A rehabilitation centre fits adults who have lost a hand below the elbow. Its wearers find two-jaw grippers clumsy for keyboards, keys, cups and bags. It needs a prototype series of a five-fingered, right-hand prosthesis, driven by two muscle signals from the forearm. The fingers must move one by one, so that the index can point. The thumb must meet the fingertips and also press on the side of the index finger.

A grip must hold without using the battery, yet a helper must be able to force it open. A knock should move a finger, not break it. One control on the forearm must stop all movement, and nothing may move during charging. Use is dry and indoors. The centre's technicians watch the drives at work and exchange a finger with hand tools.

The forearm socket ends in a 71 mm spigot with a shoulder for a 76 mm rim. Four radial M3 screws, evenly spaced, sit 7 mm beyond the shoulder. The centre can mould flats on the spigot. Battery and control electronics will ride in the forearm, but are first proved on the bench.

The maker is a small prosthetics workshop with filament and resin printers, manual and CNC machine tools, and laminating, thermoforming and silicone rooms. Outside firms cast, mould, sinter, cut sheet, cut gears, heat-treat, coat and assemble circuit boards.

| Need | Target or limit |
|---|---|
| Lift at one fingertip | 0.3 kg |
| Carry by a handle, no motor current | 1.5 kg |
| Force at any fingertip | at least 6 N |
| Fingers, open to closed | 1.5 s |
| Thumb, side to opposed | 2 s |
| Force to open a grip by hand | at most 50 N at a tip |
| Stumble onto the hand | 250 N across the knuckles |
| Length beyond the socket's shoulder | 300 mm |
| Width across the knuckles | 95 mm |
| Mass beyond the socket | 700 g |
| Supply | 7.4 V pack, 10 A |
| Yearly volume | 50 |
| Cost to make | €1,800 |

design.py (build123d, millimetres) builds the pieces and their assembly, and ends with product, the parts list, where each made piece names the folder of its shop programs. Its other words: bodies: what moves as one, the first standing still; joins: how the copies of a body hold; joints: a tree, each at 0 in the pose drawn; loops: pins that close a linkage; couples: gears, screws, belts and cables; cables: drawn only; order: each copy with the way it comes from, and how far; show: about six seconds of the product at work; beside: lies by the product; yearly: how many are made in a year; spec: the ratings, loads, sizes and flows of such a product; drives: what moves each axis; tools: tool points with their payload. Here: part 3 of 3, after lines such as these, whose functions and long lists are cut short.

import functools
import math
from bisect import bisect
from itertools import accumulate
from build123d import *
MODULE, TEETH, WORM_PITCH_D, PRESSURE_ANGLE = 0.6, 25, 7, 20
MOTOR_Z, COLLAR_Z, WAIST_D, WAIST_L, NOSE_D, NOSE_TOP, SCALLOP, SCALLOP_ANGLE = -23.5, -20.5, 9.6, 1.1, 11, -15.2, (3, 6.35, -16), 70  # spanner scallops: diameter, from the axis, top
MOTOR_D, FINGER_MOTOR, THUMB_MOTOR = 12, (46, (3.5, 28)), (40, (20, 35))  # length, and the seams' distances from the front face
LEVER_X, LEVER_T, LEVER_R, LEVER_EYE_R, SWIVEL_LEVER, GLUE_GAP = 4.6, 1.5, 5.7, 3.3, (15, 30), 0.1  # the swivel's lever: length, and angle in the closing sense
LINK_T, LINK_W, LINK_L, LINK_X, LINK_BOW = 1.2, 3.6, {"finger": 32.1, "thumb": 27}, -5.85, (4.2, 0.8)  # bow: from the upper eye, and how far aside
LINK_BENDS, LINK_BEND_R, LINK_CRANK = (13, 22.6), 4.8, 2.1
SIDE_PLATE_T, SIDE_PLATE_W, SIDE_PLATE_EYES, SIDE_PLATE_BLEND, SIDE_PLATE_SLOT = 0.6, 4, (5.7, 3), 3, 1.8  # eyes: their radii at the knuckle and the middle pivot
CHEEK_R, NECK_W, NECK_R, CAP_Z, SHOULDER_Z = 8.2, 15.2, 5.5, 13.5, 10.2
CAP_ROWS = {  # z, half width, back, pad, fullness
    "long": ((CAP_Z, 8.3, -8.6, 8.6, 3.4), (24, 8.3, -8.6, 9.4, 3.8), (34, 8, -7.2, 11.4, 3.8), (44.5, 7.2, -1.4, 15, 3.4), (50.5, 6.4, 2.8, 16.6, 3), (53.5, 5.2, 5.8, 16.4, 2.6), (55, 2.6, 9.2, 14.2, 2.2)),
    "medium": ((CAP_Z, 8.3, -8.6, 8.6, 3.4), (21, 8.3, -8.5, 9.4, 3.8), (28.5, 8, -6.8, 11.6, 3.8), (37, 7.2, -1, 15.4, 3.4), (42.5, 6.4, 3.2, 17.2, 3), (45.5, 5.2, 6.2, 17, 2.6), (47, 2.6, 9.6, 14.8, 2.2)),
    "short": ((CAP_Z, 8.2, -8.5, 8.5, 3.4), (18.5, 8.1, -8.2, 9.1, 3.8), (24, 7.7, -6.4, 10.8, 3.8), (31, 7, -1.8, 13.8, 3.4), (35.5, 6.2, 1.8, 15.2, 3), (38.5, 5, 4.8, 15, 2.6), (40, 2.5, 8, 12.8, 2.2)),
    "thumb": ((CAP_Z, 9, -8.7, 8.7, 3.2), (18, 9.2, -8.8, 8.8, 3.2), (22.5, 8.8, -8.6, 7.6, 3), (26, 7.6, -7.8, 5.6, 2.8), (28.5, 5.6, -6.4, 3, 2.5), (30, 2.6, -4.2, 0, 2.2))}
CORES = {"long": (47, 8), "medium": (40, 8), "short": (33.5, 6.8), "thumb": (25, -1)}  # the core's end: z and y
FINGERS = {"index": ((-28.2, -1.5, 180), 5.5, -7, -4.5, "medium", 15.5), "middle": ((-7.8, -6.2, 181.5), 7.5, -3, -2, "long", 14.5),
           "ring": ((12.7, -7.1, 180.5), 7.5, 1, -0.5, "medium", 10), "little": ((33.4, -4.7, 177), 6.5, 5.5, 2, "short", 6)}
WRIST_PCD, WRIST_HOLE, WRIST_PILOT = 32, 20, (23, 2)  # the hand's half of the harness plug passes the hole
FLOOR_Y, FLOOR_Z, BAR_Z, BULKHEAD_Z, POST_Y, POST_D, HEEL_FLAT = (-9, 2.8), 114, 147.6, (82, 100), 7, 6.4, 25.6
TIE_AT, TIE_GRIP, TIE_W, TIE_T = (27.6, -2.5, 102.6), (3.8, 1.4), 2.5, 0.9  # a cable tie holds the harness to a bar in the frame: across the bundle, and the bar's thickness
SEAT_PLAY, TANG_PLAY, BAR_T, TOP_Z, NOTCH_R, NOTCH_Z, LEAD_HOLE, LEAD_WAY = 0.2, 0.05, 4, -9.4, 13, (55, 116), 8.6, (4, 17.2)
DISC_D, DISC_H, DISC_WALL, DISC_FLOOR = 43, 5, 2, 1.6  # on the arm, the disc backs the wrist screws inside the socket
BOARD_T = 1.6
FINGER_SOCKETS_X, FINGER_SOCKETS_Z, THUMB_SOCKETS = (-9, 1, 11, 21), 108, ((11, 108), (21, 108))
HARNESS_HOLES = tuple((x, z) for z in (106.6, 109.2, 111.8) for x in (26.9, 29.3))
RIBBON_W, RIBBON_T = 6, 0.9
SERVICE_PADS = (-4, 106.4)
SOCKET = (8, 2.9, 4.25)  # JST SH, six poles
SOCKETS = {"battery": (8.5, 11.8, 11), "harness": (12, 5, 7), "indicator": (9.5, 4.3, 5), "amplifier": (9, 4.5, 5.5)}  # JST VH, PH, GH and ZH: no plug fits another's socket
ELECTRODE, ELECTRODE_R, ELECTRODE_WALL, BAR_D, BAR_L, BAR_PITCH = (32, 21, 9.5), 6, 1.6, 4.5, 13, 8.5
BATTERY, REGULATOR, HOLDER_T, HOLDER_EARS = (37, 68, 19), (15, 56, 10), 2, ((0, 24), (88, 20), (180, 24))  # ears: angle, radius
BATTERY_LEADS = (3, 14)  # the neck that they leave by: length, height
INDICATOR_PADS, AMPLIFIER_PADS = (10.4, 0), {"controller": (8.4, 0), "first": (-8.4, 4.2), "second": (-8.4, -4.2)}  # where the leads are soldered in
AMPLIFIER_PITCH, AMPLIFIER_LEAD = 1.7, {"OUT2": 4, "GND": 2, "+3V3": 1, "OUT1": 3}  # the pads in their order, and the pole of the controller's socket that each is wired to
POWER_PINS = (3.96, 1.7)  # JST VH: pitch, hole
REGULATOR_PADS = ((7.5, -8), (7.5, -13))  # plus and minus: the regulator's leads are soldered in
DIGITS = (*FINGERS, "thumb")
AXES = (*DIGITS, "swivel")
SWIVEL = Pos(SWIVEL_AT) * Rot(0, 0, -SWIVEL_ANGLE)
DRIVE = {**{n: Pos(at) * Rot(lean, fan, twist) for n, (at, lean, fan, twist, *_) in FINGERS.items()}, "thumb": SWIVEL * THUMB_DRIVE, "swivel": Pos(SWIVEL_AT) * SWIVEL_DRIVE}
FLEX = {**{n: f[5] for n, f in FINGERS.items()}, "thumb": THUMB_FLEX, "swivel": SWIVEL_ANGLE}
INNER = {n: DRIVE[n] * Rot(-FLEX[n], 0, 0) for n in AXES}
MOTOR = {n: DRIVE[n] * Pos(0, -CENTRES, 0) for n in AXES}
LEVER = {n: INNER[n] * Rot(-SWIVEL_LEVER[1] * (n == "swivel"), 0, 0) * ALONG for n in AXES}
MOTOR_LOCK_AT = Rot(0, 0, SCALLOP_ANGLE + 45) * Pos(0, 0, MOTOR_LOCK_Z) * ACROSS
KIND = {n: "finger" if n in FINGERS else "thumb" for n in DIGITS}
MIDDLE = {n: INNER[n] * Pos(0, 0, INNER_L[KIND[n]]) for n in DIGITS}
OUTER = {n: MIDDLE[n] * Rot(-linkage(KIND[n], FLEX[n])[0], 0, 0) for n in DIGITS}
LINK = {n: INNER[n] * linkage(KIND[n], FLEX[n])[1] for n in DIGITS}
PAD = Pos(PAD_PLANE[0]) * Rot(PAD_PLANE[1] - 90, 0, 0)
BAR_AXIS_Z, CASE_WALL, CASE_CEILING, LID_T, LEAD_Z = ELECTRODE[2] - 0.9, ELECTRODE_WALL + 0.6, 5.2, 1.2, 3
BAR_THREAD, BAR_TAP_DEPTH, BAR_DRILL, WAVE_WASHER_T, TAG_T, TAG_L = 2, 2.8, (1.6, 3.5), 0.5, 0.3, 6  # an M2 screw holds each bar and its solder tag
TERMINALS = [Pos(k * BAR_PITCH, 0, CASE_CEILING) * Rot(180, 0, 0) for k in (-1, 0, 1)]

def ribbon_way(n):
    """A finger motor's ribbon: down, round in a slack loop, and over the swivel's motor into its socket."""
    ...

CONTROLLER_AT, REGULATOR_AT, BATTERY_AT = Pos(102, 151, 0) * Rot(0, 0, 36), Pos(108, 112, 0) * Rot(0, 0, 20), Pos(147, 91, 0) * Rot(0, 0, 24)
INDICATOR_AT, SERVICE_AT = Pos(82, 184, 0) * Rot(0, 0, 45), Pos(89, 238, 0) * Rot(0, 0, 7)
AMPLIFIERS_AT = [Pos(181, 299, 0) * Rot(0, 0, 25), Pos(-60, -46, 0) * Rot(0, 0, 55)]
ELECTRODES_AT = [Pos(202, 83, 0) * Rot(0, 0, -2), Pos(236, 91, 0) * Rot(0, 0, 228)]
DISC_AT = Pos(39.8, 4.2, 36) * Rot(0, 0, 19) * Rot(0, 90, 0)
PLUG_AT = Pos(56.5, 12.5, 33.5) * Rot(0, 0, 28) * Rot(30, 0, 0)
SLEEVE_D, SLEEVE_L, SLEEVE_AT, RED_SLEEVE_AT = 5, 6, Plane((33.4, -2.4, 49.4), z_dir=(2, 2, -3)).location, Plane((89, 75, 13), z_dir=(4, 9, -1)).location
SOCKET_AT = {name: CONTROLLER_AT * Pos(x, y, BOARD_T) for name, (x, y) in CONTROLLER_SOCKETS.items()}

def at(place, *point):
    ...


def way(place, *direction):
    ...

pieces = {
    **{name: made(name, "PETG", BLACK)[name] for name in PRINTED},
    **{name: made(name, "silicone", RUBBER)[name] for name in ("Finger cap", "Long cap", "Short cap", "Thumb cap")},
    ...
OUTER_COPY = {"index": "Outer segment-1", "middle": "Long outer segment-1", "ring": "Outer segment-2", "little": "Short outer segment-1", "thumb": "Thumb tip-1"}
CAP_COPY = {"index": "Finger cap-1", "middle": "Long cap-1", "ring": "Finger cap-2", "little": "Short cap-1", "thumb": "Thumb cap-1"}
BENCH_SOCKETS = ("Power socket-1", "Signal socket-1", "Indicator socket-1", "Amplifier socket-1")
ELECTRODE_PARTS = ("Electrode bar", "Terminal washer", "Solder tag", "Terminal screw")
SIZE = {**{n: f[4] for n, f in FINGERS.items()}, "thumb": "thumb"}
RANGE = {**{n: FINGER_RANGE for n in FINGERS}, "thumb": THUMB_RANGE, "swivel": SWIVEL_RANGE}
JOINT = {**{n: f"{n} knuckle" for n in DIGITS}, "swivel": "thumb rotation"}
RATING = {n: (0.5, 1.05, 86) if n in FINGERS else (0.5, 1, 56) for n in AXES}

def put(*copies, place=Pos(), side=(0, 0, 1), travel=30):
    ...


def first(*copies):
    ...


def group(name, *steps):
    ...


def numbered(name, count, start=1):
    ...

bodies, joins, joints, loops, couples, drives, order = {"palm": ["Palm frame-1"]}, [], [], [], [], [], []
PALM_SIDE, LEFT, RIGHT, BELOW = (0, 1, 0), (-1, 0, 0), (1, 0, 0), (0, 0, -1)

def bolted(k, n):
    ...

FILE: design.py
for k, n in enumerate(AXES, 1):
    unit, number = ("Finger", k) if n in FINGERS else ("Thumb", k - 4)
    motor, motor_shaft, jam_nut = f"{unit} gearmotor-{number}", f"{unit} motor shaft-{number}", [f"Lock ring-{k}"] * (n in FINGERS)
    set_screw, cheek_bushes, side_plates = [f"Motor set screw-{number}"] * (n not in FINGERS), numbered("Cheek bush", 2, 2 * k - 1), [f"Side plate-{k}"] * (n in FINGERS)
    housing, the_cover, the_collar, the_worm, the_wheel, clutch, the_hub, large_bush = (
        f"{name}-{k}" for name in ("Knuckle block", "Gear cover", "Motor collar", "Worm", "Worm wheel", "Clutch ring", "Knuckle hub", "Hub bush"))
    segment, the_lever = {"thumb": ("Thumb segment-1", "Thumb lever-1"), "swivel": ("Thumb swivel-1", "Swivel lever-1")}.get(n, (f"Inner segment-{k}", f"Drive lever-{k}"))
    bushes, washers = numbered("Bush", 3, 3 * k - 2), (f"Bearing shaft washer-{k}", f"Bearing housing washer-{k}")
    on, moves, across = "swivel" if n == "thumb" else "palm", "swivel" if n == "swivel" else f"{n} inner", way(DRIVE[n], *LEFT)
    bodies.setdefault(on, []).extend([housing, the_cover, *bushes, large_bush, the_collar, *jam_nut, *set_screw, motor, washers[1], f"Lock screw-{k}", f"Tang plate-{k}", *numbered("Tang screw", 2, 2 * k - 1)])
    bodies.setdefault(moves, []).extend([segment, *side_plates, *cheek_bushes, the_wheel, clutch, the_hub, the_lever, f"Pivot sleeve-{k}", f"Pivot screw-{k}"])
    bodies[f"{n} worm"] = [the_worm, motor_shaft, washers[0]]
    joins += [*([b, housing, "press"] for b in (*bushes[:2], large_bush)), [bushes[2], the_collar, "press"], [the_cover, housing, "glue"],
              [clutch, the_wheel, "press"], [the_hub, clutch, "press"], [the_lever, the_hub, "press"], *([c, segment, "glue"] for c in (*side_plates, *cheek_bushes))]
    joints += [{"name": JOINT[n], "type": "hinge", "on": on, "moves": moves, "at": at(DRIVE[n], 0, 0, 0), "axis": across, "range": [a - FLEX[n] for a in RANGE[n]]},
               {"name": f"{n} worm", "type": "hinge", "on": on, "moves": f"{n} worm", "at": at(MOTOR[n], 0, 0, 0), "axis": way(MOTOR[n], 0, 0, 1)}]
    couples.append({"follows": f"{n} worm", "drive": JOINT[n], "ratio": -TEETH, "between": [the_worm, the_wheel]})
    drives.append({"joint": JOINT[n], "by": [motor, motor_shaft], **dict(zip(("rated", "peak", "speed"), RATING[n]))})
    fixed, moving = functools.partial(put, place=DRIVE[n]), functools.partial(put, place=INNER[n])
    gearbox = [first(housing), fixed(bushes[0], side=LEFT, travel=5), fixed(large_bush, side=RIGHT, travel=5), fixed(bushes[1], side=BELOW, travel=36),
               fixed(the_worm, side=BELOW, travel=36), fixed(*washers, side=BELOW, travel=26), fixed(f"@{n} collar", side=BELOW, travel=22), fixed(f"Lock screw-{k}", side=(0, -1, 0), travel=6),
               *[fixed(f"@{n} motor", side=BELOW, travel=20)] * (n in FINGERS), fixed(f"@{n} wheel", side=PALM_SIDE, travel=22), fixed(the_hub, side=RIGHT, travel=12),
               fixed(the_cover, side=Vector(0, 1, 1).normalized(), travel=22), fixed(the_lever, side=RIGHT, travel=5)]
    bushed_collar = [first(the_collar), fixed(bushes[2], travel=5)]
    if n in FINGERS:
        order += [group(f"{n} collar", *bushed_collar), group(f"{n} motor", first(motor, motor_shaft), fixed(*jam_nut, travel=14))]
    else:  # a thumb motor is locked in its collar first, while the key reaches the set screw
        order.append(group(f"{n} collar", *bushed_collar, fixed(motor, motor_shaft, side=BELOW, travel=20), put(*set_screw, place=MOTOR[n] * MOTOR_LOCK_AT, travel=6)))
    order += [group(f"{n} wheel", first(the_wheel), fixed(clutch, side=RIGHT, travel=8)),
              group(f"{n} fork", first(segment), *({"put": [c], "path": [way(INNER[n], (SIDE_PLATE_SLOT + GLUE_GAP) / 2, 0, 0), way(INNER[n], 0, 0, -48)]} for c in side_plates),
                    *(moving(b, side=side, travel=30) for b, side in zip(cheek_bushes, (LEFT, RIGHT))))]
    closing = [fixed(f"Pivot sleeve-{k}", side=LEFT, travel=45), fixed(f"Pivot screw-{k}", side=RIGHT, travel=30)]
    if n in DIGITS:
        the_link, middle_pivot = f"Link-{k}" if n in FINGERS else "Thumb link-1", (f"Pivot sleeve-{k + 6}", f"Pivot screw-{k + 6}")
        plate, plate_bush, plate_pin, tip = f"Tongue plate-{k}", f"Tongue bush-{k}", f"Tongue pin-{k}", functools.partial(put, place=OUTER[n])
        bodies[on].append(f"Stud bush-{k}")
        bodies[moves] += middle_pivot
        bodies[f"{n} outer"], bodies[f"{n} link"] = [OUTER_COPY[n], CAP_COPY[n], plate, plate_bush, plate_pin], [the_link]
        joins += [[f"Stud bush-{k}", housing, "glue"], [plate, OUTER_COPY[n], "glue"], [plate_bush, plate, "press"], [plate_pin, plate, "glue"], [CAP_COPY[n], OUTER_COPY[n], "overmould"]]
        joints += [{"name": f"{n} middle joint", "type": "hinge", "on": moves, "moves": f"{n} outer", "at": at(MIDDLE[n], 0, 0, 0), "axis": across},
                   {"name": f"{n} link", "type": "hinge", "on": on, "moves": f"{n} link", "at": at(LINK[n], 0, 0, LINK_T / 2), "axis": across}]
        loops.append({"between": [f"{n} link", f"{n} outer"], "at": at(LINK[n], LINK_L[KIND[n]], 0, LINK_CRANK + LINK_T / 2), "axis": across})
        core_z, core_y = CORES[SIZE[n]]
        order += [group(f"{n} tip", first(OUTER_COPY[n]), tip(CAP_COPY[n], side=Vector(0, core_y, core_z - CAP_Z).normalized(), travel=34), tip(plate, side=BELOW, travel=24), tip(plate_bush, side=RIGHT, travel=12)),
                  group(n, *gearbox, fixed(f"Stud bush-{k}", side=LEFT, travel=5), fixed(the_link, side=LEFT, travel=5), moving(f"@{n} fork", travel=48), *closing, moving(f"@{n} tip", travel=20),
                        moving(plate_pin, side=LEFT, travel=12), moving(middle_pivot[0], side=LEFT, travel=20), moving(middle_pivot[1], side=RIGHT, travel=10))]
    else:
        bodies[moves] += ["Swivel dowel-1", "Dowel plug-1"]
        joins += [["Swivel dowel-1", segment, "press"], ["Dowel plug-1", segment, "glue"]]
        order.append(group(n, *gearbox, put(f"@{n} fork", place=LEVER[n], side=RIGHT, travel=34), *closing, *(put(c, side=BELOW, travel=40) for c in ("Swivel dowel-1", "Dowel plug-1")),
                           put("@thumb", place=DRIVE["thumb"], travel=62), *bolted(5, "thumb")))

order += [group("driver", first("Driver board-1"), put(*numbered("Ribbon socket", 4), side=(0, -1, 0), travel=6), put(*numbered("Ribbon socket", 2, 5), side=PALM_SIDE, travel=6)),
          first("Palm frame-1"), put(*numbered("Small insert", 7), side=PALM_SIDE, travel=12), put(*numbered("Wrist insert", 4), side=(0, 0, -1), travel=8),
          put("@swivel", place=DRIVE["swivel"], travel=68), *bolted(6, "swivel"),
          {"put": ["@driver"], "path": [[0, 8.5, 0], [8, 0, 0], [0, 16, 0]]},  # it slips in under the flange
          put(*numbered("Board screw", 3), side=PALM_SIDE, travel=10)]
for k, n in enumerate(FINGERS, 1):
    order += [put(f"@{n}", place=DRIVE[n], side=(0, -1, 0), travel=40), *bolted(k, n)]
order += [put("Palm shell-1", side=PALM_SIDE, travel=18), put(*numbered("Shell screw", 4), side=PALM_SIDE, travel=14), put("Palm pad-1", place=PAD, travel=6),
          put("Dome-1", side=BELOW, travel=10), put("Backing ring-1", side=BELOW, travel=60), put(*numbered("Wrist screw", 4), side=BELOW, travel=16),
          *({"put": [f"{n.capitalize()} ribbon-1"], "in_place": "threaded"} for n in FINGERS),
          {"put": ["Cable tie-1"], "in_place": "tied"}, put("Shrink sleeve-1", side=(0, -1, 0)), put("Red shrink sleeve-1"), put("Wrist disc-1", place=DISC_AT, travel=20), put("Harness plug-1", place=PLUG_AT, side=(1, 0, 0)),
          put("Controller board-1"), put(*BENCH_SOCKETS), put("Regulator-1"), put("Battery-1"),
          put("Indicator holder-1"), put("Indicator board-1"), put(*numbered("Amplifier board", 2)), put("Service plug-1")]
# The ribbons come fitted to their motors, and each plug is drawn as one piece with its socket
joins += [[f"{n.capitalize()} ribbon-1", f"Finger gearmotor-{k}", "solder"] for k, n in enumerate(FINGERS, 1)]
joins += [["Palm pad-1", "Palm shell-1", "glue"], ["Indicator board-1", "Indicator holder-1", "glue"],
          *([c, "Palm frame-1", "press"] for c in (*numbered("Small insert", 7), *numbered("Wrist insert", 4))),
          *([c, "Driver board-1", "solder"] for c in numbered("Ribbon socket", 6)),
          *([c, "Controller board-1", "solder"] for c in BENCH_SOCKETS)]
for k in (1, 2):  # each core is soldered to its tag before the tag goes in
    bars, *stack = (numbered(name, 3, 3 * k - 2) for name in ELECTRODE_PARTS)
    joins += [[c, f"Electrode case-{k}", "glue"] for c in (*bars, f"Potting-{k}", f"Electrode lid-{k}")]
    joins += [[c, f"Potting-{k}", "glue"] for layer in stack for c in layer]
    order += [group(f"electrode {k}", first(f"Electrode case-{k}"), put(*bars, travel=8), *(put(*layer, side=BELOW, travel=12) for layer in stack),
                    {"put": [f"Potting-{k}"], "in_place": "poured"}, put(f"Electrode lid-{k}", side=BELOW, travel=12)), put(f"@electrode {k}")]


def lead(d, colour, points, start=None, end=None, on=()):
    """A cable through points, leaving along start and arriving along end. on: the bodies of its first points, where they aren't the palm."""
    p = [Vector(*point) for point in points]
    steps = [(b - a).normalized() for a, b in zip(p, p[1:])]
    ways = [Vector(*start) if start else steps[0], *(a + b for a, b in zip(steps, steps[1:])), Vector(*end) if end else steps[-1]]
    return {"d": d, "finish": f"{colour} plastic", "through": [[on[k] if k < len(on) else "palm", [round(v, 2) for v in q], [round(v, 3) for v in w.normalized()]] for k, (q, w) in enumerate(zip(p, ways))]}


def shifted(points, by):
    return [tuple(Vector(*p) + Vector(*by)) for p in points]


def strand(points, turn, radius):
    """One wire of a round bundle that follows points."""
    p, side, out = [Vector(*point) for point in points], Vector(1, 0, 0), []
    for k, here in enumerate(p):
        along = (p[min(k + 1, len(p) - 1)] - p[max(k - 1, 0)]).normalized()
        side = (side - along * side.dot(along)).normalized()
        out.append(tuple(here + (side * math.cos(math.radians(turn)) + along.cross(side) * math.sin(math.radians(turn))) * radius))
    return out


# Rails and what they feed:
# - 7.4 V: battery (10 A) -> Power socket-1 (10 A) -> 8 A fuse and switching transistor on the controller -> regulator, by soldered 18 AWG leads.
#   The indicator is screwed by its ears behind a window in the forearm socket. Its button is the main switch: a press stops all drives at once, through the enable wire; let go and then held for 0.7 s, it starts them again.
#   With all six motors stalled the regulator takes 4.1 A x 9 V / 0.9 = 41 W and the low rails 2.3 W: 5.9 A at 7.4 V, 6.8 A when the cells are down to 6.4 V.
# - 9 V: regulator (5 A) -> red and black harness wires (22 AWG) and plug (6 A) -> driver board. Three DRV8833 give each motor a bridge and a shunt that limits it
#   (0.75 A a finger, 0.5 A a thumb axis): 4 A, and 4.1 A with the logic; running free they take about 1 A. The worms hold without current, so there are no brakes.
# - 10 V, 0.5 A from a medical mains adaptor, which is not drawn: magnetic receptacle on the indicator -> its lead -> two-cell charger on the controller -> fuse -> battery.
#   The pack's thermistor reaches the charger by the power socket's third pole. A charge takes 6 hours; the hand is taken off for it, and can't be switched on meanwhile
# - 3.3 V, 0.1 A on the driver board: its processor, and the six encoders through their ribbons (from the red edge: motor +, motor -, 3.3 V, ground, A, B).
# - 5 V, 0.4 A on the controller, from a step-down converter: the indicator's four lamps (its lead: 5 V, ground, charge, button, data), and the next rail.
# - 3.3 V, 0.05 A on the controller: its processor, and the amplifier (3.3 V, ground, two signals), which reads each electrode by three cores.
# - The other four harness wires are send, receive, enable (the bridges sleep without it) and fault. The grey ribbon programs the driver board.
RED, WIRE_BLACK, GREY, DOWN, UP = "#c8322a", "#17181a", "#d5d6d6", (0, 0, -1), (0, 0, 1)
HARNESS_COLOURS = ("#7f93e0", RED, "#1f9a78", "#e2d36a", WIRE_BLACK, "#e8e8e8")
cables = []
for n in FINGERS:  # of each ribbon's six cores only the two at its edges are drawn as cables
    for side, colour in ((-1, "#b8405a"), (1, GREY)):
        path, edge = ribbon_way(n), Vector(side * (RIBBON_W / 2 + 0.1), 0, 0)
        cables.append({"d": RIBBON_T, "finish": f"{colour} plastic", "through": [["palm", [round(v, 2) for v in path @ (k / 10) + edge], [round(v, 3) for v in path % (k / 10)]] for k in range(11)]})
thumb_end, plug_y = COLLAR_Z - THUMB_MOTOR[0], POST_Y + BOARD_T + SOCKET[2]
# Each thumb motor's six cores run as three twisted pairs, each drawn as one cable
to_socket = [[(x, plug_y + 4.4, z - 3.4), (x, plug_y + 1, z), (x, plug_y, z)] for x, z in THUMB_SOCKETS]
thumb_way = [at(MOTOR["thumb"], 0, 2, thumb_end), at(MOTOR["thumb"], 0, 4, thumb_end - 4.5), at(SWIVEL, 5, -3, -26), (-22, 11, 72), (-13, 6.5, 73), (-2, 11, 74.5), (*LEAD_WAY, BULKHEAD_Z[0]), (*LEAD_WAY, BULKHEAD_Z[1] - 2), *to_socket[0]]
swivel_way = [at(MOTOR["swivel"], 0, 0, thumb_end), at(MOTOR["swivel"], 3, 0, thumb_end - 1.5), at(MOTOR["swivel"], 9, 1.5, thumb_end + 1.5), (25, 11, 103), *to_socket[1]]
for turn, colour in ((0, GREY), (120, GREY), (240, "#b8405a")):
    cables += [lead(1.1, colour, strand(thumb_way, turn, 0.7), way(MOTOR["thumb"], *DOWN), (0, -1, 0), ["swivel"] * 3), lead(1.1, colour, strand(swivel_way, turn, 0.7), RIGHT, (0, -1, 0))]
trunk = [*(tuple(Vector(TIE_AT) + (0, y, 0)) for y in (2.2, -2.2)), (26, -11, 98), (23.5, -14, 85), (25.3, -12, 72), (28.5, -7, 58), at(SLEEVE_AT, 0, 0, -0.5), at(SLEEVE_AT, 0, 0, SLEEVE_L), at(DISC_AT, 2 - WRIST_HOLE / 2, 0, DISC_FLOOR / 2)]  # the disc hangs on it
spine = [(73, 40, 22), (81, 58, 16.5), at(RED_SLEEVE_AT, 0, 0, 0), at(RED_SLEEVE_AT, 0, 0, SLEEVE_L), (92, 90, 12.5)]
for k, (colour, (x, z)) in enumerate(zip(HARNESS_COLOURS, HARNESS_HOLES)):
    turn, pole = (240, 300, 180, 0, 120, 60)[k], 2.5 * ((1, 0, 4, 2, 5, 3)[k] - 2.5)
    cables.append(lead(1.2, colour, [(x, POST_Y, z), *strand(trunk, turn, 1.25), at(PLUG_AT, -8.5, pole, 0)], (0, -1, 0), way(PLUG_AT, 1, 0, 0)))
    if colour in (RED, WIRE_BLACK):
        pad = at(REGULATOR_AT, -4.5, -25 if colour == RED else -19, REGULATOR[2] + BOARD_T)
        tail = shifted([pad], (-10, -3.5, 3)) + shifted([pad], (-4, -1.5, 4.5)) + [pad]
    else:
        pad = at(SOCKET_AT["harness"], 2 * (0, 0, 1, 2, 0, 3)[k] - 3, 0, SOCKETS["harness"][2])
        tail = shifted([pad], (3, -22, 5)) + shifted([pad], (0.5, -5, 5)) + [pad]
    cables.append(lead(1.2, colour, [at(PLUG_AT, 8.5, pole, 0), *strand(spine, turn, 1.25)[:4 if colour in (RED, WIRE_BLACK) else 5], *tail], way(PLUG_AT, 1, 0, 0), DOWN))
for colour, side, hole in zip((RED, WIRE_BLACK), (-1, 1), REGULATOR_PADS):  # pole 1 of the power socket is plus
    pad, source = at(SOCKET_AT["battery"], 0, min(side, 0) * POWER_PINS[0], SOCKETS["battery"][2]), at(CONTROLLER_AT, *hole, BOARD_T)
    cables += [lead(1.8, colour, [at(BATTERY_AT, side, BATTERY[1] / 2 + BATTERY_LEADS[0], BATTERY_LEADS[1]), at(BATTERY_AT, side + 2, 48, 18 + side), *shifted([pad], (2, -5, 7 + side)), pad], way(BATTERY_AT, 0, 1, 0), DOWN),
               lead(1.8, colour, [source, *shifted([source], (0, 0, 6)), *shifted([source], (-2, -1, 16)), at(REGULATOR_AT, 4 * side + 3, 30, 20), at(REGULATOR_AT, 3 * side, 25, REGULATOR[2] + BOARD_T)], UP, DOWN)]
pad = at(SOCKET_AT["battery"], 0, POWER_PINS[0], SOCKETS["battery"][2])  # the thermistor's thin lead runs beside the black one
cables.append(lead(0.8, WIRE_BLACK, [at(BATTERY_AT, 2.4, BATTERY[1] / 2 + BATTERY_LEADS[0], BATTERY_LEADS[1]), at(BATTERY_AT, 4.4, 48, 19), *shifted([pad], (5, -7, 8.5)), pad], way(BATTERY_AT, 0, 1, 0), DOWN))
amplifier_end = {name: [at(AMPLIFIERS_AT[0], x + math.copysign(out, x), y, BOARD_T + up) for out, up in ((0, 0), (4, 2))] for name, (x, y) in AMPLIFIER_PADS.items()}
electrode_ends = [[at(place, x, side * y, LEAD_Z) for x, y in ((-21, 4), (-17, 0), (-ELECTRODE[0] / 2, 0), (-BAR_PITCH - 3.5, 0))] for place, side in zip(ELECTRODES_AT, (1, -1))]
indicator_pad = at(SOCKET_AT["indicator"], 0, 0, SOCKETS["indicator"][2])
# The amplifier's four loose wires: each one's place in the row, how high it rises from the socket, and how far it strays inward at the far bend
for pole, row, rise, stray in zip(AMPLIFIER_LEAD.values(), (-1.5, -0.5, 0.5, 1.5), (4, 8, 9, 5), (6.5, 1, -0.6, -2)):
    pad = at(SOCKET_AT["amplifier"], 1.5 * (pole - 2.5), 0, SOCKETS["amplifier"][2])
    near = shifted([(140, 184, rise + 3), (167, 199, 4), (199, 200, 2), (244, 195, 1)], (0, -0.8 * row, 0))
    far = shifted([(264, 312, 1), (246, 319, 1), (214, 312, 1.5)], (0, 0.8 * row, 0)) + shifted(amplifier_end["controller"][::-1], way(AMPLIFIERS_AT[0], 0, AMPLIFIER_PITCH * row, 0))
    cables.append(lead(0.7, WIRE_BLACK, [pad, *shifted([pad], (5, 3, rise)), *near, (265 - 0.8 * stray, 227, 1), (275 - stray, 278, 1), *far], UP, DOWN))
cables += [lead(1.6, WIRE_BLACK, [at(INDICATOR_AT, *INDICATOR_PADS, HOLDER_T + BOARD_T), at(INDICATOR_AT, 17, 1, 8), (103, 212, 7), (122, 215, 5), (137, 198, 6), (130, 176, 13), *shifted([indicator_pad], (3, 4, 6)), indicator_pad], UP, DOWN),
           lead(1.2, WIRE_BLACK, [*amplifier_end["first"], (144, 276, 1), (118, 253, 1), (110, 205, 1), (130, 178, 3), (146, 166, 2), (159, 167, 1), (167, 152, 1), (169, 137, 1), (179, 110, 1), *electrode_ends[0]], UP),
           lead(1.2, WIRE_BLACK, [*amplifier_end["second"], (158, 264, 1), (137, 236, 1), (129, 211, 1), (141, 186, 3), (167, 178, 1), (209, 178, 1), (232, 154, 1), (239, 129, 1), *electrode_ends[1]], UP)]
for place in ELECTRODES_AT:  # each lead is potted in its case's wall, and one of its three cores goes to each bar's tag
    for k, seat in enumerate(TERMINALS):
        tag_end = at(place * seat, 0, TAG_L - 1.2, WAVE_WASHER_T + TAG_T)
        cables.append(lead(0.5, GREY, [at(place, -BAR_PITCH - 3.5, 0.55 * (1 - k), LEAD_Z), at(place, -BAR_PITCH - 2.5, -3 - 0.6 * k, LEAD_Z - 0.6), at(place * seat, -1.2, TAG_L - 1.2, 2.4), tag_end], end=UP))
service_x, service_z = SERVICE_PADS
for core_k in range(4):
    cables.append(lead(0.9, GREY if core_k else "#b8506a", shifted([(service_x, POST_Y + BOARD_T, service_z), (service_x, 27, service_z - 0.6), (-8, 62, 88), (-10, 99, 50), (-6, 123, 28)], (core_k - 1.5, 0, 0))
                       + shifted([(3, 156, 8), (26, 192, 2), (55, 225, 2)], (0.7 * (core_k - 1.5), 0.7 * (1.5 - core_k), 0)) + [at(SERVICE_AT, -17, 1.5 - core_k, 3)], PALM_SIDE, way(SERVICE_AT, 1, 0, 0)))


def pose(fingers, index, thumb, rotation):
    """Joint values for angles counted from each motor's axis."""
    angles = {**{n: fingers for n in FINGERS}, "index": index, "thumb": thumb, "swivel": rotation}
    return {JOINT[n]: angles[n] - FLEX[n] for n in AXES}


product = {
    "name": "Myoelectric prosthetic hand", "yearly": 50, "pieces": pieces, "bodies": bodies, "joins": joins, "joints": joints, "loops": loops, "couples": couples,
    "drives": drives, "cables": cables, "order": order,
    "tools": [{"on": CAP_COPY[n], "at": at(OUTER[n], 0, CAP_ROWS[SIZE[n]][-3][3], CAP_ROWS[SIZE[n]][-3][0]), "payload_kg": 0.3} for n in DIGITS],
    "beside": ["Controller board-1", *BENCH_SOCKETS, "Regulator-1", "Battery-1", "Indicator holder-1", "Indicator board-1", "Service plug-1", *numbered("Amplifier board", 2),
               *(c for name in ("Electrode case", "Electrode lid", "Potting") for c in numbered(name, 2)), *(c for name in ELECTRODE_PARTS for c in numbered(name, 6))],
    "show": [{"move": pose(-5, -5, -5, 96), "seconds": 1.3},  # open, thumb opposed
             {"move": pose(52, 50, 3, 96), "seconds": 0.8},  # three-finger pinch
             {"move": pose(5, 5, -5, 10), "seconds": 1.6},
             {"move": pose(78, 0, 15, 10), "seconds": 0.9},  # point
             {"move": pose(78, 80, 34, 17), "seconds": 1},  # key grip: the thumb's pad lands on the side of the index finger
             {"move": {JOINT[n]: 0 for n in AXES}, "seconds": 1}],
    # The mass is an estimate: hand 460 g, dome and disc 65 g. Battery and bench electronics add 140 g.
    "spec": {"grams": 525, "volts": 7.4},
}
